Households with mostly hard floors and a few rugs want their floors vacuumed daily and wiped with a damp cloth, without being there. They need a robot vacuum cleaner and mop that maps the rooms by lidar, finds its own way under furniture and returns to its dock. It works among dust, hair, crumbs and splashes, meets chair legs all day and must not fall down stairs. The owner empties it, fills it and clears hair from its brush without tools.

This is a premium product: finish and cleaning count for more than the last saving, but it is made in volume and has to be priced for it. Processes and suppliers are open. The dock exists already.

| Need | Target or limit |
|---|---|
| Volume | 100,000 a year |
| Passage | drives and turns between chair legs 400 mm apart (soft bristles may bend) |
| Height | passes under furniture 110 mm above the floor |
| Mass | 4 kg at most, dry |
| Door sills | crosses 14 mm |
| Speed | 0.25 m/s or more |
| Suction | 8,000 Pa |
| Running time | 3 hours, quiet, on a hard floor |
| Dust / water | at least 250 ml / 200 ml |
| Dust along walls | reached 30 mm or more beyond the body |
| Push on furniture before it reacts | 5 N at most |
| Dock (given) | 20 V DC from two upward pins 80 mm apart; infrared beacon |
| Safety | IEC 60335-2-2; laser class 1; stops at stairs |

---

Positions are in millimetres from the robot's centre on the floor: x right, y forward, z up.

**1. What the brief loads.** I design for 3.3 kg, or 32 N, of which I expect about 13 N on each drive wheel. The hardest moment is a 14 mm sill. A tyre of 35 mm radius then has its axle 28 mm behind the edge, so it needs 13 × 0.028 = 0.36 N m. Quiet running at 25 W for 3 hours takes 75 Wh.

**2. A round body.** A square-fronted body could carry a wider brush, but its corners swing. To turn within 400 mm, its corners must lie within 200 mm of the centre, which leaves a front 283 mm wide if it reaches equally far forward and sideways. A round body uses the whole circle. With its bumper it is 353 mm across.

**3. The lidar stands ahead of the bin.** From base to turret top the lidar takes 40 mm. Above the bin, whose lid ends at z 75, it would reach 115 mm, and the bin couldn't be lifted out. Over the brush roller it starts at z 57 and ends at 97. The head runs on one 6805 bearing, driven by a round belt at about 5:1. A rotary transformer in the bearing's bore passes power, so there are no slip rings to wear.

**4. The wheel's gearbox is its suspension arm.** A motor on the wheel's axis would be simplest, but only about 8 mm lie between tyre and roller unit, and the motor is 31 mm long. So it sits on the arm's pivot, 60 mm ahead, and four spur stages run back along the arm.
- The ratio is 32/12 × 35/13 × 33/12 × 36/12 = 59. The motor's 3.9 mN m gives 0.15 N m at the wheel, at 66 % efficiency: 4.3 N a wheel, 8.6 N together. I allow 6.5 N for rolling and the mop's drag.
- Stalled, a wheel has 0.7 N m against the sill's 0.36.
- A spring of 20 N on a 26 mm lever presses the tyre down with 20 × 26/60 = 8.7 N. That is less than the 13 N it carries, so the spring doesn't jack the robot up. The wheel can drop 30 mm.
- Cases are PA6-GF30. Acetal gears run against PA6 ones; the three between motor and wheel axle turn on 2 mm steel pins.

**5. Getting over the sill.** The bumper's lowest edge is at z 17.7. Behind it the bottom cover slopes up to z 16, skids lift caster and roller guard, and the guard (34°) and tank (40°) have ramps of their own.

**6. A roller that follows the floor.** The 40 × 164 mm roller hangs in a cradle pivoted 45 mm ahead of it, which floats by about 6 mm. Fixed to the chassis it would lose a rug's dips. Two stages, 7.6:1 in all, give 0.08 N m at 1,300 rpm, or 4 N at the fins. A silicone bellows with a 0.6 mm wall joins the moving mouth to the bin. The guard opens with two latches, and the roller tilts out.

**7. Air, in the order it flows.** Mouth, bellows, flap, bin, pleated filter, duct, fan, foam-lined chamber, grille. The fan is a bought 60 W blower rated at 8,000 Pa, clamped between foam rings. The bin holds 161 × 41 × 47 mm ahead of the filter, less 17 ml for its finger cups: 290 ml. A key lets it in one way only.

**8. A still cloth and a flat tank.** Driven pads would scrub better, but the tank has only 12 mm of depth inside. Over some 227 cm², less ramp and baffles, that is about 240 ml, and a pad drive would take the 40 ml to spare and more. So a 5 mm cloth is pressed into 3 mm of room. A pump in the chassis doses the water. The tank slides in from behind on two rails and meets three silicone ports.

**9. A bumper that feels both sides.** Two springs of 1.3 N hold it forward, with two pegs in V-shaped windows, so it yields backward and sideways. Two paddles, one to each side of the nose, each cut a light beam after 1.2 mm: 2 × 1.3 + 2 × 0.2 × 1.2 = 3.1 N straight ahead.

**10. Power and senses.** Eight cells of 3.2 Ah, together 14.4 V and 6.4 Ah, store 92 Wh. Cells of 2.6 Ah would cost less, but their 75 Wh give just 3 hours and no reserve. Four cells would last half as long. The pack lies ahead of the roller, where it balances fan and tank, and comes out from below. Chassis and bottom cover enclose it in V0 grades. Four cliff sensors look down, the front two 24 mm ahead of the caster roller: 80 ms at full speed. With these alone, a robot set down with its back to a stair could reverse over it. So two more look down outboard of the wheels, 47 mm behind the axle: 160 ms. They end at z 18, clear of a sill. Drop switches on the wheel housings count only after half a second, or 150 mm at full speed, so that a sill doesn't stop the run. That is too late to back them up at a stair: how to shorten it there has to be worked out.

**Making it**
- *Housings, bin, tank, duct:* injection moulded, mostly ABS. At 100,000 a year moulds pay, and draft and openings are laid out so that most need no slides. The chassis is PC-ABS V0, with one slide for the grille.
- *Gears:* precision moulded. One third gear serves both arms and the roller, and one arm case serves both sides.
- *Turret guard, knob, bumper window:* polished PC; the last two pass infrared.
- *Tyres and roller sleeve:* TPE moulded over their cores.
- *Turret cap and lid trim:* blanked aluminium, painted.
- *Seals, liners, cloth:* die-cut. *Bellows, ports, plug:* compression-moulded silicone.
- *Dock contacts:* stamped brass, plated.
- *Bought:* motors, fan, pump, pack, range finder, sensors, bearings, pins, screws.

**Cables and hoses**
- The main board lies over the battery with its sockets near the edges.
- Rear leads run through two combs on the left, clear of the cradle; those of the rear cliff sensors pass over the wheel housings.
- Slack lets the top cover be plugged in 120 mm above its seat, and the bumper 70 mm off.
- The 2 × 4 mm silicone hoses stay in the rear, away from the board.

**Assembly**
1. Caster, sensors, pump, ports and side-brush drive go into the chassis.
2. Wheel arms drop into their saddles; housings close over them; springs are hooked on.
3. Cradle from below, bellows from above, then battery and bottom cover.
4. Fan, duct, speaker panel, main board.
5. Top cover with lidar, turret and knob; then bumper and its strip.
6. Side brush, bin, lid, tank and cloth.

For service, bin, tank, roller, caster and side brush come out by hand.

**Check against the brief**

| Target | Verdict |
|---|---|
| Volume | Suits the processes chosen; not costed: moulds, parts and assembly have to be priced before release |
| 400 mm passage | Met: 353 mm |
| 110 mm height | Met: 97 mm |
| 4 kg | Met by estimate: 3.3 kg |
| 14 mm sill | To be tested. Shape and torque suffice, but a tyre starting from rest on a smooth edge needs friction of tan 53° = 1.3, so it relies on lugs and a run-up. The lugs must hook over the edge; the test has to settle their depth |
| 0.25 m/s | Met: 82 rpm on 35 mm gives 0.30 m/s |
| 8,000 Pa | Met as the fan's rating; at the mouth, to be tested |
| 3 hours | Met by estimate: 14.4 V × 6.4 Ah / 25 W = 3.7 hours with a new pack; the 25 W are to be tested. With everything at full rating (98 W) it is 56 minutes |
| Dust, water | Met: 290 ml and about 240 ml |
| 30 mm along walls | Missed beside a straight wall: the bristles' circle ends at about x 174, just inside the bumper's 176.5. They reach 47 mm out only diagonally, toward a corner ahead on the right. Along a wall the controller must therefore stop the robot at short intervals and turn its brush to it, 49° to the right (the brush stands at x 98, y 111). That takes time, and the sweep is to be tested |
| 5 N push | 3.1 N straight ahead; about 4.2 N at the worst angle, to be tested; missed where a ledge meets turret, knob, lid or the top cover's bead |
| Dock | Met: contacts at x ±40, 20 V charger, infrared receivers |
| No tools | Met for bin, tank, roller and side brush. A screw would hold the side brush more surely, but takes a screwdriver, so its hub clips onto the shaft; the clip's hold is to be tested on rugs |
| Dust, hair, splashes, daily knocks | Felt rings and collars keep hair from the bearings of roller and wheels. Splash protection isn't shown: the turret's slot is open, and where its water drains must be settled. Life under knocks is to be tested |
| Safety | Class 1 range finder; appliance standard and stairs, ahead and behind, to be tested |

**Trade-offs, and what must still change**
- Turret and knob have no touch switch, so a ledge between about 80 and 97 mm high can wedge the robot. Stalled wheels then push with over 5 N, so both need a touch switch that trips sooner. How turret guard and knob can yield to a push and still keep clear of the turning lidar has to be worked out. These switches aren't in the model below yet, and hold up its release. Nor does the bumper, which ends at z 77, feel a ledge that meets the top cover's bead or the lid's edge below z 80.5: its top must rise above the lid.
- Knob and turret posts hide narrow sectors from the lidar; the map fills them as the robot turns.
- The rear cliff sensors see a stair only when the tank already hangs over it. Whether the robot then stays put with a full tank is to be tested; until then it may reverse only over floor it has just crossed.
- The cloth touches the floor whenever the tank is in, so the tank comes off for rugs. Rugs and wiping thus can't share an unattended run, and a lift for the cloth would cost tank room: may they be separate runs?
- A full tank moves the balance back to about the axle, which leaves little weight on the caster and little to hold the robot at a stair behind it. So weight must move forward; how much has to be calculated from the weighed parts.

design.py (build123d, millimetres) builds the pieces and their assembly, and ends with product, the parts list, where each made piece names the folder of its shop programs. Its other words: bodies: what moves as one, the first standing still; joins: how the copies of a body hold; joints: a tree, each at 0 in the pose drawn; stops: copies that meet at the end of a range; couples: gears, screws, belts and cables; followers: pushed along until they touch; rolls: how it runs on the floor; springs: their two ends; cables: drawn only; order: each copy with the way it comes from, and how far; show: about six seconds of the product at work; along: threaded on before the wire is fixed; bends: pressed aside as the other moves; limbs: a latch, tab or flap that bends as part of its piece; yearly: how many are made in a year; spec: the ratings, loads, sizes and flows of such a product; drives: what moves each axis. Part 1 of 4:

FILE: design.py
"""Round robot vacuum and mop with a lidar turret. x is its right, y is forward, z is up."""

import math

from build123d import *


# ---------------------------------------------------------------- sizes
SIDES = (1, -1)  # right, left
DRAFT = 0.6
SLOPE = math.tan(math.radians(DRAFT))
WALL = 2.2
PILOT, CLEAR, BOSS = 2.4, 3.2, 6.4  # for thread-forming screws 2.9
SMALL_PILOT, SMALL_CLEAR, SMALL_BOSS = 1.8, 2.5, 5  # for thread-forming screws 2.2
EAR = 2  # thickness of the lugs that screws hold down


def pairs(*spots):
    """Each spot on the right, then on the left."""
    return [(side * x, y) for x, y in spots for side in SIDES]


def polar(radius, angle, centre=(0, 0)):
    return centre[0] + radius * math.cos(math.radians(angle)), centre[1] + radius * math.sin(math.radians(angle))


# Body
BODY_R, FRONT_R = 175, 171
FLOOR_Z, FLOOR_TOP, SEAM_Z = 20, 23, 72
DECK_Z, DECK_TOP, RIM_Z, BEAD_Z = 74, 76, 77.3, 78.6
GROOVE_R, BEAD_R, RIM_R, LEDGE_R = 157, 162.2, 163.7, 169
REAR_WALL = 3.4  # at its foot
REAR_END, PANEL_END, SEAM = 0.7, -35.5, 0.8
GRILLE_ANGLE, GRILLE_Z, GRILLE_HOLE, GRILLE_PITCH, GRILLE_COUNT = -56, 47, (2.1, 5), (3.3, 6.2), (20, 5)
SPEAKER_AT, SPEAKER_GRILLE, SPEAKER_FIELD, FIELD_DEPTH = (-17.5, 46), (8, 3), (30, 22), 0.6
SPEAKER, SPEAKER_X = (30, 20, 4.5), 167.5
LABEL_SIZE, LABEL_Z, LABEL_ANGLE = (52, 28), 48, -3.5
BOSS_TOP, COVER_POST_TOP, FRONT_WALL_TOP = 29, 71, 42
COVER_POSTS = pairs((44, 137), (81, 56), (126, -64), (100, -96))
RIB, RIB_TOP, GUSSET_ANGLES = 1.6, 28, (187, 225, 235, 256, 322)
RIBS = [((84, -50), (143, -50)), ((100, -50), (100, -96)), ((126, -50), (126, -96)), ((100, -96), (146, -96)), ((0, 47), (74, 47)), ((26, 47), (26, 59)),
        ((12, 107), (12, 116))]
DECK_BEAM, DECK_BEAM_Z, DECK_PILLAR = (-26.6, -24.4), 62, (26, 58)  # a beam behind the turret and two pillars ahead of it carry a foot
PANEL_SCREWS = [(157.5, -10), (157.5, -25)]
BOTTOM_Z, BOTTOM_TOP, BOTTOM_R = 9.6, 12, 156
SILL, NOSE_R, NOSE_TOP = 16, (154, 166.5), 16.9  # the bottom cover's ramp takes a sill up to SILL, below the bumper
BOTTOM_SCREWS = pairs((38, 56), (79, 71), (60, 114))
SKID_X, SKID_Z, SKIDS = 24, 3, [(152, 134, 122, 110), (62, 44, 42, 41.6)]  # y of their corners: they lift caster and roller over a sill
COMBS, COMB_SLOT = [(-95.5, 44.5), (-95.5, -32)], (10, 64.6)  # they keep the rear leads off the cradle

# Lid, knob and turret
LID_R, LID_Z, LID_TOP, LID_TAB = 153, 78.5, 80.5, 32
ARC_LINE, ARC_WIDTH, ARC_THICK = [(47, 107.5, 45), (74, 83, 80), (87.5, 63.5, 0)], 4, 0.3
HINGE_Y, HINGE_Z, HINGE_X, HINGE_LUG, HINGE_PIN, KNUCKLE, KNUCKLE_R = 153, 76, 22.5, 12, 20, 4, 2.4
HINGE_HOOK = (3, 1.2, 0.55, 71)  # width, thickness, barb and root of the hooks that the pins snap under
HINGE_RELIEF, LID_OPEN = (34, 158), 95  # the open lid stands past centre
LID_TAIL = (11, 14.5, 3.4)  # from, to and thickness of the tails that stop the open lid under the deck
LID_MAGNET, LID_RIBS = (-30, -141), [(15.4 + 2.8 * k, end) for k, end in enumerate((110, 72, 100, 72, 100, 110, 118, 124))]
KNOB_Y, KNOB_R, KNOB_FOOT_R, KNOB_TOP, KNOB_CAP_R = 140.5, 9, 12.4, 91.5, 6.4
LIDAR = (0, 24)
TURRET_FOOT_R, TURRET_R, TURRET_TOP, CAP_R, RING_R = 46.2, 44.3, 96.2, 39.3, 41
SLOT_Z, SLOT_TOP = 83, 90.5
TURRET_POST_ANGLES = (60, 120, 240, 300)
TURRET_POSTS = [polar(40, angle) for angle in TURRET_POST_ANGLES]
KEYS_AT, KEY_PITCH, KEY_SCREWS, KEYS_Z = (-67, 6), 16, 42, 68

# Bumper
BUMPER_R, BUMPER_IN, BUMPER_END = 176.5, 174, 4
BUMPER_TRAVEL = BUMPER_IN - FRONT_R  # knocks from any side end on the floor's edge
STRIP_R, STRIP_Z, STRIP_END, STRIP_PAD = 167.5, (17.7, 19.7), 9, (23.6, 27.4)  # it hangs on the cover's ledge; the strip keeps it down
GATE_PAD = 10  # the bumper is gated under its foot
BUMPER_TIP, BUMPER_FLARE = 8, 0.22  # over the last degrees the flanges spread, for draft
STRIP_SCREWS, STRIP_CUP = pairs(*(polar(170.3, angle) for angle in (5, 42, 70))), 3.6
STRIP_PEGS, PEG, PEG_FLANK = pairs((155.5, 41)), 5, 35  # each peg rests in the tip of a V, whose flanks lean back by this angle
BUMPER_SPRING_X, BUMPER_SPRING_Z, BUMPER_SPRING_Y, BUMPER_SPRING_D, BUMPER_SPRING_WIRE = 52, 48, (146, 165.2), 6, 0.45
BUMPER_SWITCH_R, BUMPER_SWITCH_ANGLES, BUMPER_SWITCH_Z = 153, (60, 120), 44
PADDLE, PADDLE_Z = 10, 5.8  # tip and height, from the switch's screw; it cuts the beam after 1.2 mm
WINDOW_HALF, WINDOW_Z, WINDOW_BACK = 17, (50, 62), 171.5
WALL_SENSOR_ANGLE, WALL_SENSOR_Z, BUMPER_SOCKET_X = 40, 56, 14.5

# Gears: (module, teeth of the pinion, teeth of the wheel), from the motor out
WHEEL_STAGES = [(0.5, 12, 32), (0.5, 13, 35), (0.8, 12, 33), (0.8, 12, 36)]
ROLLER_STAGES = [(0.8, 13, 33), WHEEL_STAGES[3]]
SHIFT, TOOTH_THINNING = 0.3, 0.08  # in modules
TIERS = [(2.6, 5.6), (6, 9), (9.4, 13.4)]  # the three layers of gears in a case
CASE_FLOOR, CASE_TOP, COVER_TOP, GEAR_PIN, END_PLAY = 2, 14, 16, 2, 0.15
PIN_Z, PIN_LENGTH, AXLE_LENGTH = 1, 14, 16  # a gear pin is shut in between two blind holes; pins and teeth are greased
PIN_BOSS, PIN_SEAT, COVER_LIP, LEAD_IN = 4.4, 4.6, 4.5, 0.4  # no gear bears lower than PIN_SEAT, so that its pin stands in a deep seat


def shafts(stages):
    """The distances of a train's shafts from its motor."""
    steps = [module * (pinion + wheel) / 2 for module, pinion, wheel in stages]
    return [sum(steps[:k]) for k in range(len(steps) + 1)]


# Wheel modules
TRACK, TYRE_R, TYRE_WIDTH, HUB_R, LUGS = 235, 35, 18, 31, 24
WHEEL_SHAFTS = shafts(WHEEL_STAGES)
ARM, ARM_X, ARM_ENDS, ARM_DROP = WHEEL_SHAFTS[-1], 128, (15, 19), 30
PIVOT_Z = 37
ARM_TILT = math.degrees(math.asin((PIVOT_Z - TYRE_R) / ARM))
PIVOT_Y = ARM * math.cos(math.radians(ARM_TILT))
ARM_SCREWS = [(x, side * y) for x, y in ((17, 13.2), (50, 15.6)) for side in SIDES]
SLEEVE_R, TRUNNION_R, BUSH, HEXAGON = 14, 4, (8, 11, 3), 6.6
LEVER, LEVER_ENDS, LEVER_LEAN, LEVER_TOP = 27, (7, 4.5), 17, 18
HOUSING_X, HOUSING_Y, ROOF_Z = (106.8, 127.4, 147), (-21, 77), TYRE_R + ARM_ENDS[1]
SADDLES = [(HOUSING_X[1] - WALL, SLEEVE_R, 32), (HOUSING_X[2], TRUNNION_R, 16)]  # x, radius, width
HOUSING_SCREWS, HOUSING_EAR = [(116, -44), (137, 85), (159, 25)], 4.2
SPRING_POST, SPRING_NECK, WHEEL_SPRING_D, WASHER = (144, -19), (4.8, 62.4, 63.8), 7, (3.2, 7, 0.5)
DROP_SWITCH, DROP_SWITCH_SCREW, DROP_STROKE = (134.5, PIVOT_Y), 14, 1.8
DROP_CAM, DROP_CAM_ANGLES = 1.4, (18, 27, 38)  # rise; foot, top and end, in degrees of the arm's drop
WHEEL_MOTOR = dict(d=24.4, length=31, shaft=2, out=6, flat=2.4, spigot=6.2, pitch=17, thread=2)

# Main roller and its cradle
ROLLER_Y, ROLLER_R, ROLLER_X, ROLLER_TUBE, SQUARE, FINS, FIN_TWIST = 10, 20, (-87, 77), (20, 1.5), 7, 6, 35
ROLLER_SHAFTS = shafts(ROLLER_STAGES)
GEARBOX_X, GEARBOX_ANGLE, GEARBOX_ENDS = 85, 65, (16, 18)
GEARBOX_SCREWS, GEARBOX_EARS = [(-12.6, 0), (26.7, 15), (26.7, -15)], [(14, 21), (14, -21)]
CRADLE_PIVOT, CRADLE_ARM_X, CRADLE_ARM, CRADLE_PIN_R, CRADLE_FLOAT = (55, 17.6), 58, 18, 2.2, (-2.5, 5)
CRADLE_Z, CRADLE_X, CRADLE_Y, HOOD_R, OUTLET_Y = 15, (-100, GEARBOX_X), (-20, 37), 21.4, -15.2
CRADLE_STOP_Y, OUTLET_HALF, OUTLET_Z, IDLE_BEARING_X = 42, 34, (27, 40), -96
PLUG_R, GUARD_CATCH, CRADLE_ARM_TOP, ROLLER_RELIEF = 13, CRADLE_PIVOT[1] + 0.05, 18.5, 2
GUARD_Z, LATCH_X, LATCH_WIDTH, BARB = 3, (30, 60), 10, 0.7  # hooks in front, latches behind
LATCH_Y, LATCH_THICK, STAPLE_Y, GUARD_LUG_X = -21.2, 1.2, -23.6, 44
GUARD_RAMP, GUARD_MOUTH, GUARD_NOTCHES = 34, (-8, 26), (60, 34)  # degrees; from and to; pitch and width of the notches that let crumbs in
BELLOWS_WALL, BELLOWS_FOLDS, BELLOWS_FOLD, BELLOWS_NECK, BELLOWS_RIM = 0.6, (2.4, 6.4), (1.6, 4), 1.6, (7, 3.8)  # a fold's width and depth
BELLOWS_COLLAR = (0.9, 2.05, 0.9)  # wall, length, and the bead that holds it in the cradle's outlet
ROLLER_MOTOR = dict(d=27.7, length=38, shaft=2.3, out=13.6, flat=9, spigot=10, pitch=16, thread=2.5)

# Side brush
BRUSH_AT, BRUSH_ANGLE = (98, 111), 98
TUFT_SWEEP = [(48, -4, 3.6, -28, 4), (60, -17, 1.3, -72, 5), (61.5, -29, 1.1, -93, 5.5),
              (59.5, -42, 1, -101, 6)]  # x, y, z, heading and width: a tuft trails its arm
BRUSH_ARM, BRUSH_Z, BRUSH_MOTOR_AT, BRUSH_EARS = 32, (4.5, 9), (-7.7, -21), [(-19, 4), (18, -3)]
BRUSH_TIP, BRUSH_GROOVE = 4.2, (5.4, 6.4, 4.2)  # end of the square shaft; foot, top and core of the groove that the hub clips into

# Caster
CASTER_Y, CASTER_TRAIL, CASTER_R, CASTER_WIDTH, FORK_R, FORK_RIM, FORK_TOP = 135, 7, 10, 12, 20.5, 13, 28.9
STEM, STEM_Z, STEM_BOSS_TOP, STEM_SINK, GRIP_WIRE = 4, (21, 45), 42, 0.6, 0.4

# Lidar
LIDAR_Z, LIDAR_BEARING_Z, TURNTABLE_Z, TURNTABLE_R, HEAD_TOP, BEAM_Z = 57, 61, 69, 31, 92.6, 86
LIDAR_SCREWS = [(38, 30), (-66, 36), (38, -32), (-38, -32)]
VANES, VANE = 15, 6
LIDAR_MOTOR_AT, BELT_Z, BELT, PULLEY_R = (-50, 24), 66, 2, 5.2
HEAD_SCREWS, OPTICS_SCREWS, HEAD_BOSS_TOP, LENS_X, LENS_WINDOW = pairs((22, -9)), pairs((10, -1)), 76, 12, 8
LIDAR_MOTOR = dict(d=24.4, length=12.3, shaft=2, out=12.5, flat=6, spigot=6.2, pitch=16, thread=2)

# Bin and air path
BIN_HALF, BIN_Y, BIN_TOP, BIN_LID_Z, BIN_CATCH_Z, BIN_CORNER, BIN_WALL, SEAL_WIDTH = 83, (-87, -29), 72, 73.4, 61, 4.5, 2.4, 3.2
INLET_Z, FILTER_WIDTH, FILTER_Z, FILTER_FLANGE, FILTER_SEAT = (29, 40), 140, (33, 65), 2.4, -85.7
PLEATS, PLEAT, BIN_KEY, BIN_RAMP, HOOK_TAB, FINGER_CUP = 54, 10, (-39, 3.2), (1.6, 6), 10, 16
SEAL_THICK, GASKET_GAP, WELL_TOP, DIRECTOR = 2, 2.4, 58, 0.4
FAN_AT, FAN_R, FAN_Z, FAN_INLET_R, NOZZLE_Y, NOZZLE_Z, PARTITION_X = (24, -133), 32.5, (25.5, 55.5), 15, (-152, -130), (30, 53), 62
DUCT_FACE, DUCT_BACK, DUCT_Z, DUCT_TOP, DUCT_R = -89.7, -100, 58, 71, 22
DUCT_POSTS, DUCT_STOP_X = [(-12, -154), *pairs((83, -100))], 66

# Mop
TANK_R, TANK_HALF, TANK_FRONT, TANK_Z, TANK_SEAM, TANK_WALL, TANK_FLANGE = 164, 128, -47.5, 3.9, 17.9, 2, 4
TANK_RAMP, TANK_KNEE, TANK_TOE, CLOTH_FRONT, CLOTH_CORNER = 40, 15, 1.5, -66, 3
GUIDE_X, GUIDE, GUIDE_END, PORT_RELIEF = 24, (2.4, 1.2), -158, 0.6
HOOK_TAPE, REAR_TAPE = (82, 16, 0.8), (78, -118, 30)  # x, y and angle
TANK_CORNER, TANK_NOTCH, TANK_LATCH_Y, FILLER_AT, FILLER_R = 6, (16, -134), -160, (70, -110), 7
TANK_BARB, THUMB_Y, THUMB_Z, PLUG_TAB, PORT_FLANGE = 1.4, -171, 6, 13, (4.9, 1.4)
PORT_Y = -86  # the ports stand in one row between the rails, which hold the tank against their lips
SUCTION_PORT, DRIP_PORTS, PORT_R = (-117, PORT_Y), pairs((93, PORT_Y)), 4
TANK_MAGNET_SEAT = (8.1, 1.2, 0.8)  # bore, depth and the boss below it: a dry pocket in the top of the tank's lid
RAIL_X, RAIL_Y, RAIL_PITCH, RAIL_LENGTH, RAIL_Z = 137.5, -74, 32, 42, 14.9
RAIL_PLAY, RAIL_MOUTH = 0.8, (8, 2.2)
PUMP_AT, PUMP_PITCH = (-55, -124), 32

# Electrics
BATTERY, BATTERY_Y, BAY_TOP = (135, 38, 38), 86, 52
PACK_SOCKET, PACK_SOCKET_BODY, PACK_SOCKET_Z, PACK_SOCKET_EAR = (-84, 92), (7, 22), (13.5, 33), 16
BOARD, BOARD_CORNER, BOARD_Y, BOARD_Z = (156, 54, 1.6), 3, 104, 60
BOARD_BOSSES, BOARD_POSTS = pairs((62, 83)), pairs((46, 119))
CLIFFS, CLIFF_BODY, CLIFF_EAR, CLIFF_Z = [(156, 77), (156, 103), (148, 37), (148, 143)], (9, 16), 9.5, 14  # the first two look 24 mm ahead of the caster
REAR_CLIFFS, REAR_CLIFF_LIFT = [(162, -17), (162, 197)], 4  # they look down behind the wheels, and stand higher, clear of a sill
CONTACTS, CONTACT, CONTACT_THICK, CONTACT_PLAY = pairs((40, 127)), (18, 18, 6), 0.5, 0.25
BIN_MAGNET, BIN_HALL, TANK_HALL = (-75.5, -58), (-88.6, -58), (-105, -78)
PLUGS = {  # sockets on the main board
    "battery": (-49, 91), "lidar motor": (-37, 81), "lidar": (-26, 81), "keys": (-15, 81), "pump": (-6, 81), "fan": (7, 91),
    "bin": (20, 81), "tank": (28, 81), "speaker": (36, 81), "roller": (47, 81), "side brush": (72, 81),
    "right wheel": (74, 96), "left wheel": (-74, 96), "right drop": (74, 109), "left drop": (-74, 109),
    "cliff 1": (55, 127), "cliff 2": (-34, 127), "cliff 3": (74, 118), "cliff 4": (-74, 118),
    "right bump": (64, 127), "left bump": (-64, 127), "dock": (-54, 127), "beacon": (-7, 127), "bumper": (4, 127),
}


# ---------------------------------------------------------------- sketches and features
def rect(x0, x1, y0, y1, radius=0):
    with BuildSketch() as sketch:
        with Locations(((x0 + x1) / 2, (y0 + y1) / 2)):
            if radius:
                RectangleRounded(abs(x1 - x0), abs(y1 - y0), radius)
            else:
                Rectangle(abs(x1 - x0), abs(y1 - y0))
    return sketch.sketch


def centred(width, height, radius=0, at=(0, 0)):
    return rect(at[0] - width / 2, at[0] + width / 2, at[1] - height / 2, at[1] + height / 2, radius)


def disc(radius, at=(0, 0)):
    with BuildSketch() as sketch:
        with Locations(at):
            Circle(radius)
    return sketch.sketch


def hexagon(across):
    with BuildSketch() as sketch:
        RegularPolygon(across / 2, 6, major_radius=False)
    return sketch.sketch


def flatted(shaft, tight=0):
    """The section of a motor's D-cut shaft, or of a bore that is so much tighter. The flat drives, and its shoulder locates."""
    return disc((shaft - tight) / 2) - rect(0.35 * shaft - tight / 2, shaft, -shaft, shaft)


def outline(*corners):
    """A polygon of corners (x, y), or (x, y, radius) where one is rounded."""
    points = [corner[:2] for corner in corners]
    area = sum(a[0] * b[1] - b[0] * a[1] for a, b in zip(points, points[1:] + points[:1]))
    with BuildSketch() as sketch:
        Polygon(*(points if area > 0 else points[::-1]), align=None)
        for x, y, *radius in corners:
            if radius and radius[0]:
                fillet(sketch.vertices().sort_by_distance((x, y, 0))[0], radius[0])
    return sketch.sketch


def lobe(start, r0, end, r1):
    """Two circles and the tangents between them."""
    way = math.degrees(math.atan2(end[1] - start[1], end[0] - start[0]))
    spread = math.degrees(math.acos((r0 - r1) / math.dist(start, end)))
    with BuildSketch() as sketch:
        with BuildLine():
            far = ThreePointArc(*(polar(r1, way + turn, end) for turn in (-spread, 0, spread)))
            near = ThreePointArc(*(polar(r0, way + turn, start) for turn in (spread, 180, -spread)))
            Line(far @ 1, near @ 0)
            Line(near @ 1, far @ 0)
        make_face()
    return sketch.sketch


def arch(centre, radius, foot, front=2, back=2):
    """A round top whose two legs spread by those angles down to the foot."""
    with BuildSketch() as sketch:
        with BuildLine():
            top = ThreePointArc(*(polar(radius, angle, centre) for angle in (front, 90, 180 - back)))
            a, b = top @ 0, top @ 1
            Polyline(b, (b.X - (b.Y - foot) * math.tan(math.radians(back)), foot), (a.X + (a.Y - foot) * math.tan(math.radians(front)), foot), a)
        make_face()
    return sketch.sketch


def teeth(module, count, pinion):
    """Involute teeth of 20 degrees. A pinion has a tooth toward +x, a wheel a gap toward -x."""
    shift, pressure = SHIFT if pinion else -SHIFT, math.radians(20)
    pitch = module * count / 2
    base, tip, root = pitch * math.cos(pressure), pitch + module * (1 + shift), pitch - module * (1.25 - shift)
    involute = lambda angle: math.tan(angle) - angle
    thick = (math.pi / 2 + 2 * shift * math.tan(pressure) - TOOTH_THINNING) / count + involute(pressure)
    half = lambda radius: math.degrees(thick - involute(math.acos(min(base / radius, 1))))
    low = max(base, root)
    flank, step = (low, (low + tip) / 2, tip), 360 / count
    edges = []
    for k in range(count):
        middle = k * step + (0 if pinion else 180 + step / 2)
        up = [polar(radius, middle - half(radius)) for radius in flank]
        down = [polar(radius, middle + half(radius)) for radius in flank[::-1]]
        gap = [down[-1], polar(root, middle + half(low)), polar(root, middle + step - half(low)), polar(low, middle + step - half(low))]
        edges += [Edge.make_three_point_arc(*up), Edge.make_line(up[-1], down[0]), Edge.make_three_point_arc(*down)]
        edges += [Edge.make_line(a, b) for a, b in zip(gap, gap[1:]) if math.dist(a, b) > 1e-6]
    return Face(Wire(edges))


def prism(sketch, start, end, draft=DRAFT, on=Plane.XY):
    """The solid of a sketch drawn at start, narrowing by the draft on its way to end."""
    base, way = on.offset(start), on.z_dir * math.copysign(1, end - start)
    solids = [Solid.extrude(base * face, way * abs(end - start)) for face in sketch.faces()]
    if draft:
        walls = lambda solid: [face for face in solid.faces() if abs(face.normal_at().dot(way)) < 0.5]
        solids = [solid.draft(walls(solid), Plane(base.origin, z_dir=way), draft) for solid in solids]
    return Part(solids)


def revolved(*profile, on=Plane.XY):
    """The solid of a profile of (radius, height) corners."""
    return on * Solid.revolve(Plane.XZ * outline(*profile).face(), 360, Axis.Z)


def pad(sketch, start, end, draft=DRAFT, on=Plane.XY, within=None, mode=Mode.ADD):
    solid = prism(sketch, start, end, draft, on)
    add(solid & within if within else solid, mode=mode)


def pocket(sketch, start, end, draft=DRAFT, on=Plane.XY, within=None):
    pad(sketch, start, end, draft, on, within, Mode.SUBTRACT)


def plate(sketch, start, end, on=Plane.XY):
    pad(sketch, start, end, 0, on)


def cut(sketch, start, end, on=Plane.XY):
    pocket(sketch, start, end, 0, on)


def bore(diameter, start, end, on=Plane.XY, at=(0, 0)):
    cut(disc(diameter / 2, at), start, end, on)


def turn(*profile, within=None, mode=Mode.ADD):
    solid = revolved(*profile)
    add(solid & within if within else solid, mode=mode)


def lead_in(diameter, mouth, way, size=LEAD_IN):
    """The chamfer of a hole that runs from its mouth up (1) or down (-1)."""
    turn((0, mouth), (diameter / 2 + size, mouth), (diameter / 2 - 0.1, mouth + way * (size + 0.1)), (0, mouth + way * (size + 0.1)), mode=Mode.SUBTRACT)


def director(sketch, foot):
    """The ridge that an ultrasonic weld melts, drawn as it is moulded."""
    pad(sketch, foot, foot + DIRECTOR, 35)


def boss(foot, top, through, small=False):
    """A screw boss, with its pilot hole from the top to the height given."""
    pad(disc((SMALL_BOSS if small else BOSS) / 2), foot, top)
    pocket(disc((SMALL_PILOT if small else PILOT) / 2 + 0.04), top, through)


def post(top):
    """A tall screw boss on the chassis floor, cored from below."""
    pad(disc(3.5 + (top - FLOOR_TOP) * SLOPE), FLOOR_TOP, top)
    pocket(disc(2 + (top - FLOOR_TOP) * SLOPE), FLOOR_Z, top - 10.5)
    pocket(disc(PILOT / 2 + 0.04), top, top - 9)


ACROSS = Plane.YZ  # sketches in (y, z), extruded along x
ALONG = Plane.XZ  # sketches in (x, z), extruded along -y
GRILLE_PLANE = ACROSS.rotated((0, 0, GRILLE_ANGLE))


# ---------------------------------------------------------------- body
def rear_half(inset=0):
    """The plan of the rear wall and rim: up to the bumper on the left, and to the speaker panel on the right."""
    return rect(-190, 190, -190, REAR_END - inset) - rect(150, 200, PANEL_END - SEAM - inset, 10)


def grille(count, at):
    spots = [(at[0] + (i - (count[0] - 1) / 2) * GRILLE_PITCH[0], at[1] + (k - (count[1] - 1) / 2) * GRILLE_PITCH[1]) for i in range(count[0]) for k in range(count[1])]
    return Sketch([centred(*GRILLE_HOLE, at=spot).face() for spot in spots])


def exhaust_walls(radius):
    return outline((PARTITION_X, -170), (PARTITION_X + 2.6, -170), (PARTITION_X + 2.6, -106), (135, -118.6), (135, -116), (PARTITION_X, -103)) & disc(radius)


def cliff_places(cliffs=CLIFFS, lift=0):
    return [Location((*polar(radius, angle), lift), (0, 0, angle)) for radius, angle in cliffs]


def shifted(spots, by):
    return [(x + by[0], y + by[1]) for x, y in spots]


def peg_window():
    """A peg's room in the floor: it goes straight back, or along a flank when the bumper is hit from the side."""
    reach = BUMPER_TRAVEL + 0.3
    with BuildSketch() as sketch:
        add(outline((0, -0.2), *(polar(reach, angle, (0, -0.2)) for angle in (-PEG_FLANK, -65, -115, PEG_FLANK - 180))))
        offset(amount=PEG / 2 + 0.2)
    return sketch.sketch


CLIFF_SCREWS = [polar(radius - CLIFF_EAR, angle) for radius, angle in CLIFFS]
REAR_CLIFF_SCREWS = [polar(radius - CLIFF_EAR, angle) for radius, angle in REAR_CLIFFS]
BUMPER_SWITCHES = [polar(BUMPER_SWITCH_R, angle) for angle in BUMPER_SWITCH_ANGLES]
RAIL_SCREWS = pairs(*((RAIL_X, RAIL_Y + end * RAIL_PITCH / 2) for end in SIDES))
PACK_SOCKET_SCREW = (PACK_SOCKET[0], PACK_SOCKET[1] + PACK_SOCKET_EAR)
PUMP_SCREWS = [(PUMP_AT[0], PUMP_AT[1] + end * PUMP_PITCH / 2) for end in SIDES]


def make_chassis():
    with BuildPart() as part:
        # Floor, rear wall and the low wall behind the bumper
        turn((0, FLOOR_Z), (BODY_R - 1.5, FLOOR_Z), (BODY_R, FLOOR_Z + 2), (BODY_R - 0.5, SEAM_Z), (BODY_R - REAR_WALL + 0.5, SEAM_Z),
             (BODY_R - REAR_WALL, FLOOR_TOP), (0, FLOOR_TOP), within=prism(rear_half(), FLOOR_Z, SEAM_Z))
        plate(disc(FRONT_R), FLOOR_Z, FLOOR_TOP)
        stretches = rect(-50, 50, 150, 190) + [rect(side * x0, side * x1, 50, 190) for x0, x1 in ((72, 118), (158, 163)) for side in SIDES]
        turn((FRONT_R - WALL, FLOOR_TOP), (FRONT_R, FLOOR_TOP), (FRONT_R - 0.2, FRONT_WALL_TOP), (FRONT_R - 2, FRONT_WALL_TOP),
             within=prism(stretches, FLOOR_TOP, FRONT_WALL_TOP))
        # Ribs on the floor and gussets on the rear wall
        inside = prism(disc(BODY_R - 2), FLOOR_Z, SEAM_Z, 0)
        for start, end in RIBS:
            for a, b in zip(pairs(start), pairs(end)):
                pad(centred(abs(b[0] - a[0]) + RIB, abs(b[1] - a[1]) + RIB, at=((a[0] + b[0]) / 2, (a[1] + b[1]) / 2)), FLOOR_TOP, RIB_TOP, within=inside)
        for angle in GUSSET_ANGLES:
            gusset = outline((BODY_R - 14, FLOOR_TOP), (BODY_R - 1.9, FLOOR_TOP), (BODY_R - 1.9, 66), (BODY_R - 5, 66))
            pad(gusset, -RIB, RIB, 0, ALONG.rotated((0, 0, angle)), within=prism(Rot(0, 0, angle) * rect(150, 180, -1, 1), FLOOR_TOP, SEAM_Z))
        # Bin well, open toward the duct, and notched for the bin's key and for the tabs of its lid
        pad(rect(-BIN_HALF - 2.4, BIN_HALF + 2.4, BIN_Y[0] - 2.4, BIN_Y[1] + 2.4, 6), FLOOR_TOP, WELL_TOP)
        pocket(rect(-BIN_HALF - 0.3, BIN_HALF + 0.3, BIN_Y[0] - 0.3, BIN_Y[1] - 0.05, 4) + centred(FILTER_WIDTH + 14, 20, at=(0, BIN_Y[0]))
               + centred(10, BIN_KEY[1] + 1, at=(BIN_HALF, BIN_KEY[0])), WELL_TOP, FLOOR_TOP)
        pocket(centred(2 * BIN_HALF + 10, HOOK_WIDTH + 4, at=(0, BIN_MIDDLE)), WELL_TOP, BIN_CATCH_Z - HOOK_TAB - 2)
        # A fork takes the bellows' neck, backs its flange, and carries the deck's beam
        flange, neck = OUTLET_HALF + BELLOWS_RIM[0] + 0.7, OUTLET_HALF + BELLOWS_NECK + 0.6
        pad(rect(-flange - 2.4, flange + 2.4, BIN_Y[1] + 0.4, DECK_BEAM[1] + 0.2), FLOOR_TOP, DECK_BEAM_Z)
        pocket(rect(-flange, flange, BIN_Y[1] - 5, DECK_BEAM[0] + 0.6), DECK_BEAM_Z, FLOOR_TOP)
        pocket(rect(-neck, neck, BIN_Y[1], -20), DECK_BEAM_Z, OUTLET_Z[0] - BELLOWS_NECK - 0.1)
        # Stops behind the duct
        with Locations(*pairs((DUCT_STOP_X, DUCT_BACK))):
            pad(rect(-0.9, 0.9, -5, 0.4), FLOOR_TOP, 40)
        # Fan seat and exhaust chamber
        with Locations(FAN_AT):
            pad(disc(FAN_R + 2.8) - disc(FAN_R + 0.6), FLOOR_TOP, 27.5)
        pad(exhaust_walls(BODY_R - 1.4), FLOOR_TOP, SEAM_Z)
        pocket(rect(PARTITION_X - 1, PARTITION_X + 4, NOZZLE_Y[0] - 0.8, NOZZLE_Y[1] + 0.8), SEAM_Z, NOZZLE_Z[0] - 0.3)
        # Battery bay and caster well, both open below
        pad(centred(BATTERY[0] + 5.6, BATTERY[1] + 5.6, 3, (0, BATTERY_Y)), FLOOR_TOP, BAY_TOP + WALL)
        with Locations(*pairs((DECK_PILLAR[0], 0))):
            bay = BATTERY_Y - BATTERY[1] / 2 - 2.8
            pad(rect(-1.5, 1.5, DECK_PILLAR[1], bay + WALL), FLOOR_TOP, DECK_Z)
            pad(rect(-5, 5, bay + 0.4, bay + 2.6), BAY_TOP + WALL, DECK_Z)
        pocket(centred(BATTERY[0] + 1.2, BATTERY[1] + 1.2, 0.8, (0, BATTERY_Y)), FLOOR_Z, BAY_TOP)
        with Locations((0, CASTER_Y)):
            turn((0, FLOOR_TOP), (FORK_R + 3.2, FLOOR_TOP), (FORK_R + 3, 32.2, 4), (4.2, 32.2), (4, STEM_BOSS_TOP), (0, STEM_BOSS_TOP))
            turn((0, FLOOR_Z), (FORK_R + 1, FLOOR_Z), (FORK_R + 0.8, 30, 2), (4, 30), (4, FORK_TOP + 0.1), (0, FORK_TOP + 0.1), mode=Mode.SUBTRACT)
            bore(STEM + 0.2, FORK_TOP, STEM_BOSS_TOP)
            lead_in(STEM + 0.2, FORK_TOP + 0.1, 1)
            lead_in(STEM + 0.2, STEM_BOSS_TOP, -1, STEM_SINK)
        # Openings for the roller cradle
        cut(rect(CRADLE_X[0] - 2, GEARBOX_X + 19, -24, CRADLE_STOP_Y - 1, 2) + rect(76, GEARBOX_X + 19, 30, 46, 2), FLOOR_Z, FLOOR_TOP)
        for side in SIDES:
            cut(centred(LATCH_WIDTH + 9, 6, 1, (side * LATCH_X[1], STAPLE_Y + 1.5)), FLOOR_Z, FLOOR_TOP)
            # Groove for a guide rib of the tank, flared at the rear
            half = GUIDE[0] / 2 + 0.3
            edge = [(half, TANK_FRONT), (half, GUIDE_END), (half + 6, -BODY_R - 1)]
            with Locations((side * GUIDE_X, 0)):
                cut(outline(*edge, *((-x, y) for x, y in edge[::-1])), FLOOR_Z, FLOOR_Z + GUIDE[1] + 0.2)
            # Wheel opening, and the lower halves of the arm's bearings
            inner, middle, outer = (side * x for x in HOUSING_X)
            cut(rect(inner, middle + side, -37.3, 41.5) + rect(middle, outer, *HOUSING_Y), FLOOR_Z, FLOOR_TOP)
            for x, radius, width in SADDLES:
                pad(centred(WALL, width - 0.4, at=(side * (x + WALL / 2), PIVOT_Y)), FLOOR_TOP, PIVOT_Z)
                bore(2 * radius + 0.3, side * (x - 1), side * (x + WALL + 1), ACROSS, (PIVOT_Y, PIVOT_Z))
            # Seat of a bumper spring, flared to catch it
            with Locations((side * BUMPER_SPRING_X, BUMPER_SPRING_Y[0])):
                pad(outline((-5.7, -2.2), (5.7, -2.2), (5.7, 0.5), (7.6, 5), (-7.6, 5), (-5.7, 0.5)), FLOOR_TOP, BUMPER_SPRING_Z + 4)
                pocket(outline((-3.4, -0.05), (3.4, -0.05), (3.4, 1), (5.9, 7), (-5.9, 7), (-3.4, 1)), BUMPER_SPRING_Z + 4, FLOOR_TOP)
                under = BUMPER_SPRING_Z - BUMPER_SPRING_D / 2 - 0.1
                pad(outline((-1, FLOOR_TOP), (6, FLOOR_TOP), (6, under - 2.5), (1.5, under), (-1, under)), -1, 1, 0, ACROSS,
                    within=prism(rect(-0.9, 0.9, -2, 5), FLOOR_TOP, BUMPER_SPRING_Z))
        # Cable combs, posts and bosses
        with Locations(*COMBS):
            pad(centred(COMB_SLOT[0] + 5, 2.6), FLOOR_TOP, DECK_Z - 1)
            pocket(centred(COMB_SLOT[0], 4), DECK_Z - 1, COMB_SLOT[1])
        for spots, top in ((COVER_POSTS, COVER_POST_TOP), (BOARD_POSTS, BOARD_Z), (DUCT_POSTS, DUCT_TOP - EAR), (BUMPER_SWITCHES, BUMPER_SWITCH_Z)):
            with Locations(*spots):
                post(top)
        with Locations(*BOTTOM_SCREWS, *PANEL_SCREWS, *RAIL_SCREWS, *PUMP_SCREWS, *CLIFF_SCREWS, PACK_SOCKET_SCREW, *shifted(BRUSH_EARS, BRUSH_AT)):
            boss(FLOOR_TOP, BOSS_TOP, FLOOR_Z)
        with Locations(*BOARD_BOSSES):
            boss(BAY_TOP + WALL, BOARD_Z, BAY_TOP)
        with Locations(*REAR_CLIFF_SCREWS):
            boss(FLOOR_TOP, BOSS_TOP + REAR_CLIFF_LIFT, FLOOR_Z)
        # Holes in the floor
        for spots, sketch in ((pairs(*HOUSING_SCREWS), disc(CLEAR / 2)), (STRIP_SCREWS, disc(STRIP_CUP + BUMPER_TRAVEL + 0.4)), ([BRUSH_AT], disc(6.2)),
                              ([SUCTION_PORT, *DRIP_PORTS], disc(PORT_R)),
                              (cliff_places() + cliff_places(REAR_CLIFFS), centred(CLIFF_BODY[0] + 0.4, CLIFF_BODY[1] + 0.4, 1)),
                              ([PACK_SOCKET], centred(PACK_SOCKET_BODY[0] + 0.4, PACK_SOCKET_BODY[1] + 0.4, 1)),
                              (STRIP_PEGS, peg_window())):
            with Locations(*spots):
                cut(sketch, FLOOR_Z, FLOOR_TOP)
        with Locations(SUCTION_PORT, *DRIP_PORTS):
            bore(2 * PORT_FLANGE[0] + 0.2, FLOOR_Z, FLOOR_Z + PORT_FLANGE[1])
        pocket(rect(-7, 7, TANK_LATCH_Y - 0.3, TANK_LATCH_Y + 6), RIB_TOP, FLOOR_Z)
        # Exhaust grille
        pocket(grille(GRILLE_COUNT, (0, GRILLE_Z)), BODY_R + 2, 160, 0, GRILLE_PLANE,
               within=prism(disc(180) - disc(BODY_R - REAR_WALL - 0.1), FLOOR_TOP, SEAM_Z, 0))
    return part.part


def knuckle_span(side, outer):
    """From where to where the seat (outer) or the hook (inner) of a hinge pin reaches along x."""
    way = 1 if outer else -1
    start = HINGE_X + way * (HINGE_LUG / 2 + 0.2)
    return side * start, side * (start + way * (KNUCKLE if outer else HINGE_HOOK[0]))


def hook_section():
    """The side of a hinge hook, (y, z): it stands on a bracket that hangs from the bead."""
    _, thick, barb, root = HINGE_HOOK
    face, catch, back = HINGE_Y + GEAR_PIN / 2 + 0.1, HINGE_Z + GEAR_PIN / 2 + 0.05, HINGE_RELIEF[1]
    tip = HINGE_Y + GEAR_PIN / 2 - barb
    return outline((face + 0.08, root - 2.2), (face, catch), (tip, catch), (tip, catch + 0.3), (face + 0.1, catch + 1), (face + thick - 0.05, catch - 0.3),
                   (face + thick + 0.05, root), (back - 0.5, root), (back, DECK_Z + 0.4), (back + 0.1, DECK_TOP + 0.6), (back + 2, DECK_TOP + 0.6),
                   (back + 1.9, root - 2.2))


def hinge_slice(side):
    return prism(rect(*knuckle_span(side, False), HINGE_Y - 5, HINGE_Y + 10), BEAD_Z, DECK_Z - 8)


def make_top_cover():
    with BuildPart() as part:
        # Deck, groove and bead
        turn((0, DECK_Z), (BEAD_R - 3.5, DECK_Z), (BEAD_R - 3.3, BEAD_Z - 2.3), (BEAD_R - 2.1, BEAD_Z - 2.3), (BEAD_R - 2, SEAM_Z), (BEAD_R + 0.1, SEAM_Z),
             (BEAD_R, BEAD_Z, 1.2), (GROOVE_R + 0.8, BEAD_Z, 1.5), (GROOVE_R - 0.4, DECK_TOP), (0, DECK_TOP))
        # Rim and shoulder behind, and the ledge that the bumper slides on in front
        turn((BEAD_R - 1, 73.8), (RIM_R + 0.8, 73.8), (RIM_R + 1.4, RIM_Z - 2.3), (BODY_R - 2.75, RIM_Z - 3, 2), (BODY_R - 2.7, SEAM_Z), (BODY_R - 0.5, SEAM_Z),
             (BODY_R - 0.56, RIM_Z - 0.8, 4.4), (RIM_R, RIM_Z, 0.5), (RIM_R - 0.1, 75.8), (BEAD_R - 1, 75.8), within=prism(rear_half(), SEAM_Z, BEAD_Z))
        plate((disc(LEDGE_R) - disc(BEAD_R - 1)) & rect(-190, 190, REAR_END + 1.5, 190), SEAM_Z, SEAM_Z + WALL)
        # Finger notch behind the lid's tab
        cut(rect(-LID_TAB / 2 - 2, LID_TAB / 2 + 2, -BEAD_R - 1, -150) & disc(BEAD_R + 0.8), RIM_Z + 0.2, BEAD_Z)
        with Locations(LIDAR):
            # Foot of the turret
            turn((0, DECK_TOP), (TURRET_FOOT_R, DECK_TOP), (TURRET_FOOT_R - 0.6, SLOT_Z, 1.5), (0, SLOT_Z))
            turn((0, DECK_Z), (TURRET_FOOT_R - 2, DECK_Z), (TURRET_FOOT_R - 2.6, SLOT_Z - 2), (0, SLOT_Z - 2), mode=Mode.SUBTRACT)
            bore(2 * TURNTABLE_R + 9, SLOT_Z - 2, SLOT_Z)
            with Locations(*TURRET_POSTS):
                bore(SMALL_CLEAR, SLOT_Z - 2, SLOT_Z)
            # Gussets under the guard's posts
            gusset = outline((TURNTABLE_R + 5, SLOT_Z - 2), (TURRET_FOOT_R - 2.2, DECK_Z), (TURRET_FOOT_R - 1.4, DECK_Z), (TURRET_FOOT_R - 1.4, SLOT_Z - 2))
            for angle in TURRET_POST_ANGLES:
                for beside in (angle - 6, angle + 6):
                    pad(gusset, -1, 1, 0, ALONG.rotated((0, 0, beside)), within=prism(Rot(0, 0, beside) * rect(30, 50, -0.8, 0.8), SLOT_Z - 2, DECK_Z))
            with Locations(*LIDAR_SCREWS):
                boss(DECK_Z, LIDAR_Z + 2, DECK_Z)
        # Openings for bin, knob and keys, and the magnet's seat
        cut(rect(-BIN_HALF - 6.4, BIN_HALF + 6.4, BIN_Y[0] - 2.4, BIN_Y[1] + 2.4, 4), DECK_Z, DECK_TOP)
        bore(2 * KNOB_R + 0.1, DECK_Z, DECK_TOP, at=(0, KNOB_Y))
        with Locations(KEYS_AT):
            with Locations(*pairs((KEY_PITCH / 2, 0))):
                bore(10.4, DECK_Z, DECK_TOP)
            with Locations(*pairs((KEY_SCREWS / 2, 0))):
                boss(DECK_Z, KEYS_Z, DECK_Z, small=True)
        with Locations(LID_MAGNET):
            plate(disc(5.6) - disc(4.05), DECK_TOP, DECK_TOP + 1)
        plate(exhaust_walls(BEAD_R - 3.8), SEAM_Z, DECK_Z)
        # The beam, whose tongue shuts the bellows' neck into the chassis' fork
        for half, foot in ((BIN_HALF + 4, DECK_BEAM_Z), (OUTLET_HALF + BELLOWS_NECK + 0.3, OUTLET_Z[1] + BELLOWS_NECK + 0.1)):
            pad(rect(-half, half, *DECK_BEAM), DECK_Z, foot)
        # Wells for the screw heads
        with Locations(*COVER_POSTS):
            plate(disc(5.2), COVER_POST_TOP, DECK_Z)
            bore(6.4, COVER_POST_TOP + EAR, DECK_TOP)
            bore(CLEAR, COVER_POST_TOP, DECK_TOP)
        # Hinge: each pin lies between two stops, in a seat at its outer end and under a hook at its inner one
        cut(rect(-HINGE_RELIEF[0], HINGE_RELIEF[0], HINGE_Y - 1.5, HINGE_RELIEF[1]), DECK_Z, BEAD_Z)
        for side in SIDES:
            cut(centred(HINGE_LUG + 0.4, 2 * LID_TAIL[0] + 0.6, at=(side * HINGE_X, HINGE_Y)) & rect(-40, 40, 0, HINGE_Y), DECK_Z, DECK_TOP)
            pad(centred(2, 23, at=(side * (HINGE_X + HINGE_LUG / 2 + 1.6), HINGE_Y - 7.5)), DECK_Z, DECK_Z - 7)
            seat = knuckle_span(side, True)
            plate(rect(seat[0], side * HINGE_RELIEF[0], HINGE_Y - 3, HINGE_RELIEF[1] + 1) & disc(BEAD_R - 0.4), HINGE_Z - 2.6, HINGE_Z - 0.6)
            plate(rect(HINGE_Y - KNUCKLE_R + 0.2, HINGE_Y + KNUCKLE_R - 0.2, HINGE_Z - 1, HINGE_Z + 0.6), seat[0], side * HINGE_RELIEF[0], ACROSS)
            cut(lobe((HINGE_Y, HINGE_Z), GEAR_PIN / 2 + 0.03, (HINGE_Y, HINGE_Z + 2), GEAR_PIN / 2 + 0.3), *seat, ACROSS)
            pad(hook_section(), 0, side * HINGE_X, 0, ACROSS, within=hinge_slice(side))
            stop = HINGE_X - HINGE_LUG / 2 - 0.2 - KNUCKLE
            plate(outline((HINGE_Y - 3, DECK_Z), (HINGE_Y + 1.6, DECK_Z), (HINGE_Y + 1.5, HINGE_Z + 1), (HINGE_Y - 2.9, HINGE_Z + 1)), side * stop, side * (stop - 2), ACROSS)
    return part.part


def lug_corners():
    """The side of a hinge lug, (y, z). Its tail is laid out as it lies under the deck, and swung shut."""
    near, far, thick = LID_TAIL
    under = DECK_Z - HINGE_Z
    tail = [polar(math.hypot(y, z), math.degrees(math.atan2(z, y)) + LID_OPEN, (HINGE_Y, HINGE_Z)) for y,
            z in ((-near, under), (-far, under), (-far, under - thick))]
    return [(HINGE_Y - 9, LID_Z), (HINGE_Y - 1.8, HINGE_Z - KNUCKLE_R), *tail, (HINGE_Y + 4.1, SEAM_Z), (HINGE_Y + KNUCKLE_R, LID_Z)]


def lug_slice():
    return prism(centred(HINGE_LUG, 30, at=(0, HINGE_Y)), LID_Z, HINGE_Z - LID_TAIL[1] - 2)


def make_lid():
    with BuildPart() as part:
        turn((0, LID_Z), (LID_R, LID_Z), (LID_R - 0.02, LID_TOP - 0.5), (LID_R - 0.5, LID_TOP), (0, LID_TOP))
        plate((disc(LID_R) - disc(LID_R - 1.6)) & rect(-LID_R - 1, LID_R + 1, -LID_R - 1, HINGE_Y - 6), DECK_TOP, LID_Z)
        plate(rect(-LID_TAB / 2, LID_TAB / 2, -160, -148) & disc(GROOVE_R + 1.5), LID_Z, LID_TOP - 0.6)
        bore(2 * TURRET_FOOT_R + 1.2, LID_Z, LID_TOP, at=LIDAR)
        cut(disc(KNOB_FOOT_R + 0.6, (0, KNOB_Y)) + rect(-7, 7, KNOB_Y, LID_R + 1), LID_Z, LID_TOP)
        # Hinge lugs with their ribs, and the magnet's seat
        with Locations(*pairs((HINGE_X, 0))):
            pad(outline(*lug_corners()), -HINGE_LUG, HINGE_LUG, 0, ACROSS, within=lug_slice())
            bore(GEAR_PIN + 0.12, -HINGE_LUG, HINGE_LUG, ACROSS, (HINGE_Y, HINGE_Z))
        for x, end in pairs(*LID_RIBS):
            plate(rect(x - 0.7, x + 0.7, end, HINGE_Y - 4) & disc(LID_R - 0.8), DECK_TOP + 0.3, LID_Z)
        with Locations(LID_MAGNET):
            plate(disc(5.6) - disc(4.05), LID_Z - 1, LID_Z)
    return part.part


def arc_corners():
    """The corners of the lid's trim, (x, y, radius), once round."""
    line = [(-x, y, radius) for x, y, radius in ARC_LINE[::-1]] + ARC_LINE
    ways = [math.degrees(math.atan2(b[1] - a[1], b[0] - a[0])) for a, b in zip(line, line[1:])]
    edges = []
    for off in (ARC_WIDTH / 2, -ARC_WIDTH / 2):
        edges.append([(*polar(off / math.cos(math.radians(after - before) / 2), (before + after) / 2 + 90, (x, y)), radius + off if radius else 0.8)
                      for (x, y, radius), before, after in zip(line, ways[:1] + ways, ways + ways[-1:])])
    return edges[0] + edges[1][::-1]


def make_arc_trim():
    with BuildPart() as part:
        plate(outline(*arc_corners()), 0, ARC_THICK)
    return part.part


def make_turret_guard():
    with BuildPart() as part:
        turn((0, HEAD_TOP + 1), (TURRET_R - 2.4, HEAD_TOP + 1, 1), (TURRET_R - 2.2, SLOT_TOP), (TURRET_R, SLOT_TOP), (TURRET_R - 0.2, TURRET_TOP + 0.3, 2.6),
             (RING_R + 0.05, TURRET_TOP + 0.3),
             (RING_R + 0.05, TURRET_TOP - 0.8), (CAP_R + 0.05, TURRET_TOP - 0.8), (CAP_R + 0.05, TURRET_TOP), (0, TURRET_TOP))
        with Locations(*(Rot(0, 0, angle) for angle in TURRET_POST_ANGLES)):
            pad(rect(TURNTABLE_R + 4.6, TURRET_R - 0.8, -1, 1), HEAD_TOP + 1, SLOT_Z)  # a web stiffens each post against knocks
        with Locations(*TURRET_POSTS):
            boss(HEAD_TOP + 1, SLOT_Z, HEAD_TOP, small=True)
    return part.part


def make_turret_ring():
    with BuildPart() as part:
        turn((CAP_R + 0.1, 0), (RING_R, 0), (RING_R, 1.8, 0.6), (CAP_R + 0.1, 1.8, 0.4))
    return part.part


def make_turret_cap():
    with BuildPart() as part:
        plate(disc(CAP_R), 0, 0.5)
    return part.part


def make_knob():  # it and the turret's posts hide narrow sectors from the lidar, which the map fills as the robot turns
    with BuildPart() as part:
        turn((KNOB_R - 1.6, DECK_Z - 0.5), (KNOB_R, DECK_Z - 0.5), (KNOB_R, DECK_TOP), (KNOB_FOOT_R, DECK_TOP), (KNOB_FOOT_R - 0.1, 79.4, 1),
             (KNOB_R + 0.1, 80, 1), (KNOB_R - 0.5, KNOB_TOP, 1.8),
             (KNOB_CAP_R + 0.05, KNOB_TOP), (KNOB_CAP_R + 0.05, KNOB_TOP - 1), (0, KNOB_TOP - 1), (0, KNOB_TOP - 2.6), (KNOB_R - 2.1, KNOB_TOP - 2.6, 0.8),
             (KNOB_R - 1.6, DECK_TOP))
    return part.part


def make_knob_cap():
    with BuildPart() as part:
        turn((0, 0), (KNOB_CAP_R, 0), (KNOB_CAP_R, 1.3, 0.3), (0, 1.3))
    return part.part


def panel_span():
    """The slice of the body that the speaker panel fills."""
    return prism(rect(PANEL_END, REAR_END, -30, 120), 150, 180, on=ACROSS)

def make_speaker_panel():
    with BuildPart() as part:
        turn((RIM_R, RIM_Z - 2.3), (BODY_R - 2.7, RIM_Z - 3, 2), (BODY_R - 2.7, FLOOR_Z), (BODY_R - 0.3, FLOOR_Z), (BODY_R - 0.3, RIM_Z - 0.8, 4.4),
             (RIM_R, RIM_Z, 0.5), within=panel_span())
        inside = prism(disc(BODY_R - 2), FLOOR_Z, SEAM_Z, 0)
        # Foot with open slots, and the speaker's frame
        foot = outline((PANEL_SCREWS[0][0] - 4, BOSS_TOP), (BODY_R, BOSS_TOP - 0.2), (BODY_R, BOSS_TOP + EAR + 0.2), (PANEL_SCREWS[0][0] - 4, BOSS_TOP + EAR))
        pad(foot, -REAR_END, -PANEL_END, 0, ALONG, within=prism(rect(PANEL_END + 4, REAR_END - 4, 0, 60), BODY_R, 150, on=ACROSS) & inside)
        with Locations(*PANEL_SCREWS):
            cut(lobe((-6, 0), CLEAR / 2 + 0.15, (0, 0), CLEAR / 2), BOSS_TOP - 1, BOSS_TOP + EAR + 1)
        frame = lambda grow, radius: centred(SPEAKER[0] + grow, SPEAKER[1] + grow, radius, SPEAKER_AT)
        pad(frame(1, 2) - frame(-2, 0.6), BODY_R, SPEAKER_X, on=ACROSS, within=inside)
        # The grille lies in a sunk field
        skin = prism(disc(BODY_R) - disc(BODY_R - 0.3 - FIELD_DEPTH), FLOOR_Z, SEAM_Z, 0)
        pocket(centred(*SPEAKER_FIELD, 3, SPEAKER_AT), BODY_R, SPEAKER_X, 2, ACROSS, within=skin)
        cut(grille(SPEAKER_GRILLE, SPEAKER_AT), SPEAKER_X, BODY_R, ACROSS)
    return part.part


def bottom_plan(inset, radius=BOTTOM_R):
    return (disc(radius - inset) & rect(-170, 170, 64 + inset, 170)) + rect(-75 + inset, 75 - inset, CRADLE_STOP_Y - 1 + inset, 80)


def over_nose():
    """The room between the rim and the top of the ramp."""
    return revolved((BOTTOM_R - 0.1, FLOOR_Z), (BOTTOM_R, BOTTOM_Z + 3.6), (NOSE_R[1] - 3, NOSE_TOP), (BODY_R, NOSE_TOP), (BODY_R, FLOOR_Z))


def cliff_window(grow=0):
    return centred(CLIFF_BODY[0] + 0.8 + 2 * grow, CLIFF_BODY[1] + 0.8 + 2 * grow, 1 + grow)


def arm_notch():
    """The notch in the rim that one of the cradle's arms passes; its sill is the lower stop."""
    return centred(CRADLE_ARM + 2, 8, at=(0, CRADLE_STOP_Y))


CRADLE_REST = CRADLE_Z + (CRADLE_PIVOT[0] - CRADLE_STOP_Y + 1) * math.tan(math.radians(CRADLE_FLOAT[0]))


def make_bottom_cover():
    with BuildPart() as part:
        turn((0, BOTTOM_Z), (NOSE_R[0], BOTTOM_Z), (NOSE_R[1], SILL), (NOSE_R[1], FLOOR_Z), (0, FLOOR_Z), within=prism(bottom_plan(0, BODY_R), FLOOR_Z, BOTTOM_Z))
        add(over_nose(), mode=Mode.SUBTRACT)
        with Locations(*pairs((SKID_X, 0))):
            for corners in SKIDS:
                skid = outline(*zip(corners, (BOTTOM_Z, SKID_Z, SKID_Z, BOTTOM_Z)))
                pad(skid, -2, 2, 0, ACROSS, within=prism(rect(-1.2, 1.2, 0, BODY_R), BOTTOM_Z, 0))
        pocket(bottom_plan(2), FLOOR_Z, BOTTOM_TOP)
        # Collars round the caster and the cliff sensors
        above_ramp = revolved((0, BOTTOM_TOP), (NOSE_R[0] + 2, BOTTOM_TOP), (NOSE_R[1] - 1, SILL + 0.4), (NOSE_R[1] - 1, FLOOR_Z), (0, FLOOR_Z))
        collars = [(disc(FORK_R + 1, (0, CASTER_Y)), disc(FORK_R + 2.8, (0, CASTER_Y))), *((place * cliff_window(), place * cliff_window(1.6)) for place in cliff_places())]
        for inner, outer in collars:
            pad(outer, BOTTOM_TOP, FLOOR_Z, within=above_ramp & prism(bottom_plan(1, BODY_R), BOTTOM_Z, FLOOR_Z, 0))
            pocket(inner, FLOOR_Z, BOTTOM_Z)
        # Saddles and lower stops for the cradle's arms
        with Locations(*pairs((CRADLE_ARM_X, 0))):
            pocket(arm_notch(), FLOOR_Z, CRADLE_REST)
            with Locations(*pairs((CRADLE_ARM / 2 + 2.1, 0))):
                pad(centred(3.6, 9, at=(0, CRADLE_PIVOT[0])), BOTTOM_TOP, FLOOR_Z)
                cut(lobe(CRADLE_PIVOT, CRADLE_PIN_R + 0.12, (CRADLE_PIVOT[0], FLOOR_Z + 2), CRADLE_PIN_R + 0.2), -3, 3, ACROSS)
        # Ribs that locate the battery
        with Locations(*pairs((45, BATTERY_Y - BATTERY[1] / 2 - 1), (45, BATTERY_Y + BATTERY[1] / 2 + 1))):
            pad(centred(16, 1.6), BOTTOM_TOP, FLOOR_Z - 2)
        with Locations(*BOTTOM_SCREWS):
            pad(disc(5.3), BOTTOM_TOP, FLOOR_Z)
            pocket(disc(3.4), BOTTOM_Z, FLOOR_Z - EAR)
            bore(CLEAR, BOTTOM_Z, FLOOR_Z)
        pocket(disc(6.6, BRUSH_AT), FLOOR_Z, BOTTOM_Z)
        # Each contact is bonded to the web between two slots
        with Locations(*CONTACTS):
            for side in SIDES:
                edge = CONTACT[1] / 2
                cut(outline(*((side * y, z) for y, z in ((edge - 0.6, BOTTOM_Z), (edge + 1.5, BOTTOM_Z), (edge + 1.5, BOTTOM_TOP), (edge, BOTTOM_TOP),
                    (edge, BOTTOM_Z + 0.6)))),
                    -CONTACT[0] / 2 - 0.1, CONTACT[0] / 2 + 0.1, ACROSS)
    return part.part


def make_charge_contact():
    inner, radius = CONTACT[1] / 2 + CONTACT_PLAY, CONTACT_THICK
    outer = inner + CONTACT_THICK
    with BuildPart() as part:
        plate(outline((-outer, CONTACT[2]), (-outer, 0, radius + CONTACT_THICK), (outer, 0, radius + CONTACT_THICK), (outer, CONTACT[2]),
                      (inner, CONTACT[2]), (inner, CONTACT_THICK, radius), (-inner, CONTACT_THICK, radius), (-inner, CONTACT[2])), -CONTACT[0] / 2,
                      CONTACT[0] / 2, ACROSS)
    return part.part


# ---------------------------------------------------------------- bumper
def bumper_section(flare=0):
    top, foot, inner = RIM_Z + flare, FLOOR_Z - flare, BEAD_R + BUMPER_TRAVEL + 0.15
    return outline((inner, top - 0.1), (BUMPER_R, top - 0.9, 5), (BUMPER_R, foot + 0.2, 0.5), (BUMPER_IN, foot), (BUMPER_IN, top - 4.6),
                   (BUMPER_IN - 1.6, top - 3), (inner, top - 2.45))


def make_bumper():
    tip, middle = (ALONG.rotated((0, 0, angle)) for angle in (BUMPER_TIP, (BUMPER_TIP + math.degrees(BUMPER_END / BUMPER_R)) / 2))
    with BuildPart() as part:
        loft([tip * bumper_section(), middle * bumper_section(BUMPER_FLARE / 2), ALONG.offset(-BUMPER_END) * bumper_section(BUMPER_FLARE)])
        mirror(about=Plane.YZ)
        revolve(tip * bumper_section(), Axis.Z, 180 - 2 * BUMPER_TIP)
        plate(rect(-GATE_PAD / 2, GATE_PAD / 2, BUMPER_IN, BUMPER_IN + 1.6), FLOOR_Z - BUMPER_FLARE, FLOOR_Z + 1)
        inside = prism(disc(BUMPER_IN + 1), FLOOR_Z, SEAM_Z, 0)
        for side in SIDES:
            # Seat of a spring, whose end coil grips the spigot
            seat, spigot = (side * BUMPER_SPRING_X, BUMPER_SPRING_Z), BUMPER_SPRING_D / 2 - BUMPER_SPRING_WIRE + 0.02
            pad(disc(BUMPER_SPRING_D / 2 + 0.6, seat), -BUMPER_R, -BUMPER_SPRING_Y[1], on=ALONG, within=inside)
            pad(disc(spigot, seat), -BUMPER_SPRING_Y[1], 2.5 - BUMPER_SPRING_Y[1], on=ALONG)
            pad(disc(spigot - 0.03, seat), 2.5 - BUMPER_SPRING_Y[1], 4 - BUMPER_SPRING_Y[1], 20, ALONG)
            pocket(disc(1.2, seat), 4 - BUMPER_SPRING_Y[1], -BUMPER_SPRING_Y[1], on=ALONG)
        # Level paddles, which enter the optical switches however the bumper floats
        tip = BUMPER_SWITCH_R + PADDLE
        for x, y in (polar(tip, angle) for angle in BUMPER_SWITCH_ANGLES):
            pad(centred(13, 2.4, at=(x, BUMPER_SWITCH_Z + PADDLE_Z)), -BUMPER_R, 8 - y, on=ALONG, within=inside - prism(disc(tip), FLOOR_Z, SEAM_Z, 0))
        # Pads for the strip's screws
        for x, y in STRIP_SCREWS:
            inner = x - math.copysign(SMALL_BOSS / 2, x)
            pad(rect(inner, inner + math.copysign(10, x), *STRIP_PAD), SMALL_BOSS / 2 - y, -BUMPER_R, -DRAFT, ALONG, within=inside)
        # Windows for the homing receivers and the wall sensor
        cut(rect(-WINDOW_HALF, WINDOW_HALF, *WINDOW_Z, 3), -180, -170, ALONG)
        pocket(centred(8, 6, 1.5, (polar(BUMPER_R - 1, WALL_SENSOR_ANGLE)[0], WALL_SENSOR_Z)), -125, -100, 0, ALONG)
        with Locations(*STRIP_SCREWS):
            bore(SMALL_PILOT, FLOOR_TOP, STRIP_PAD[1] + 0.5)
    return part.part
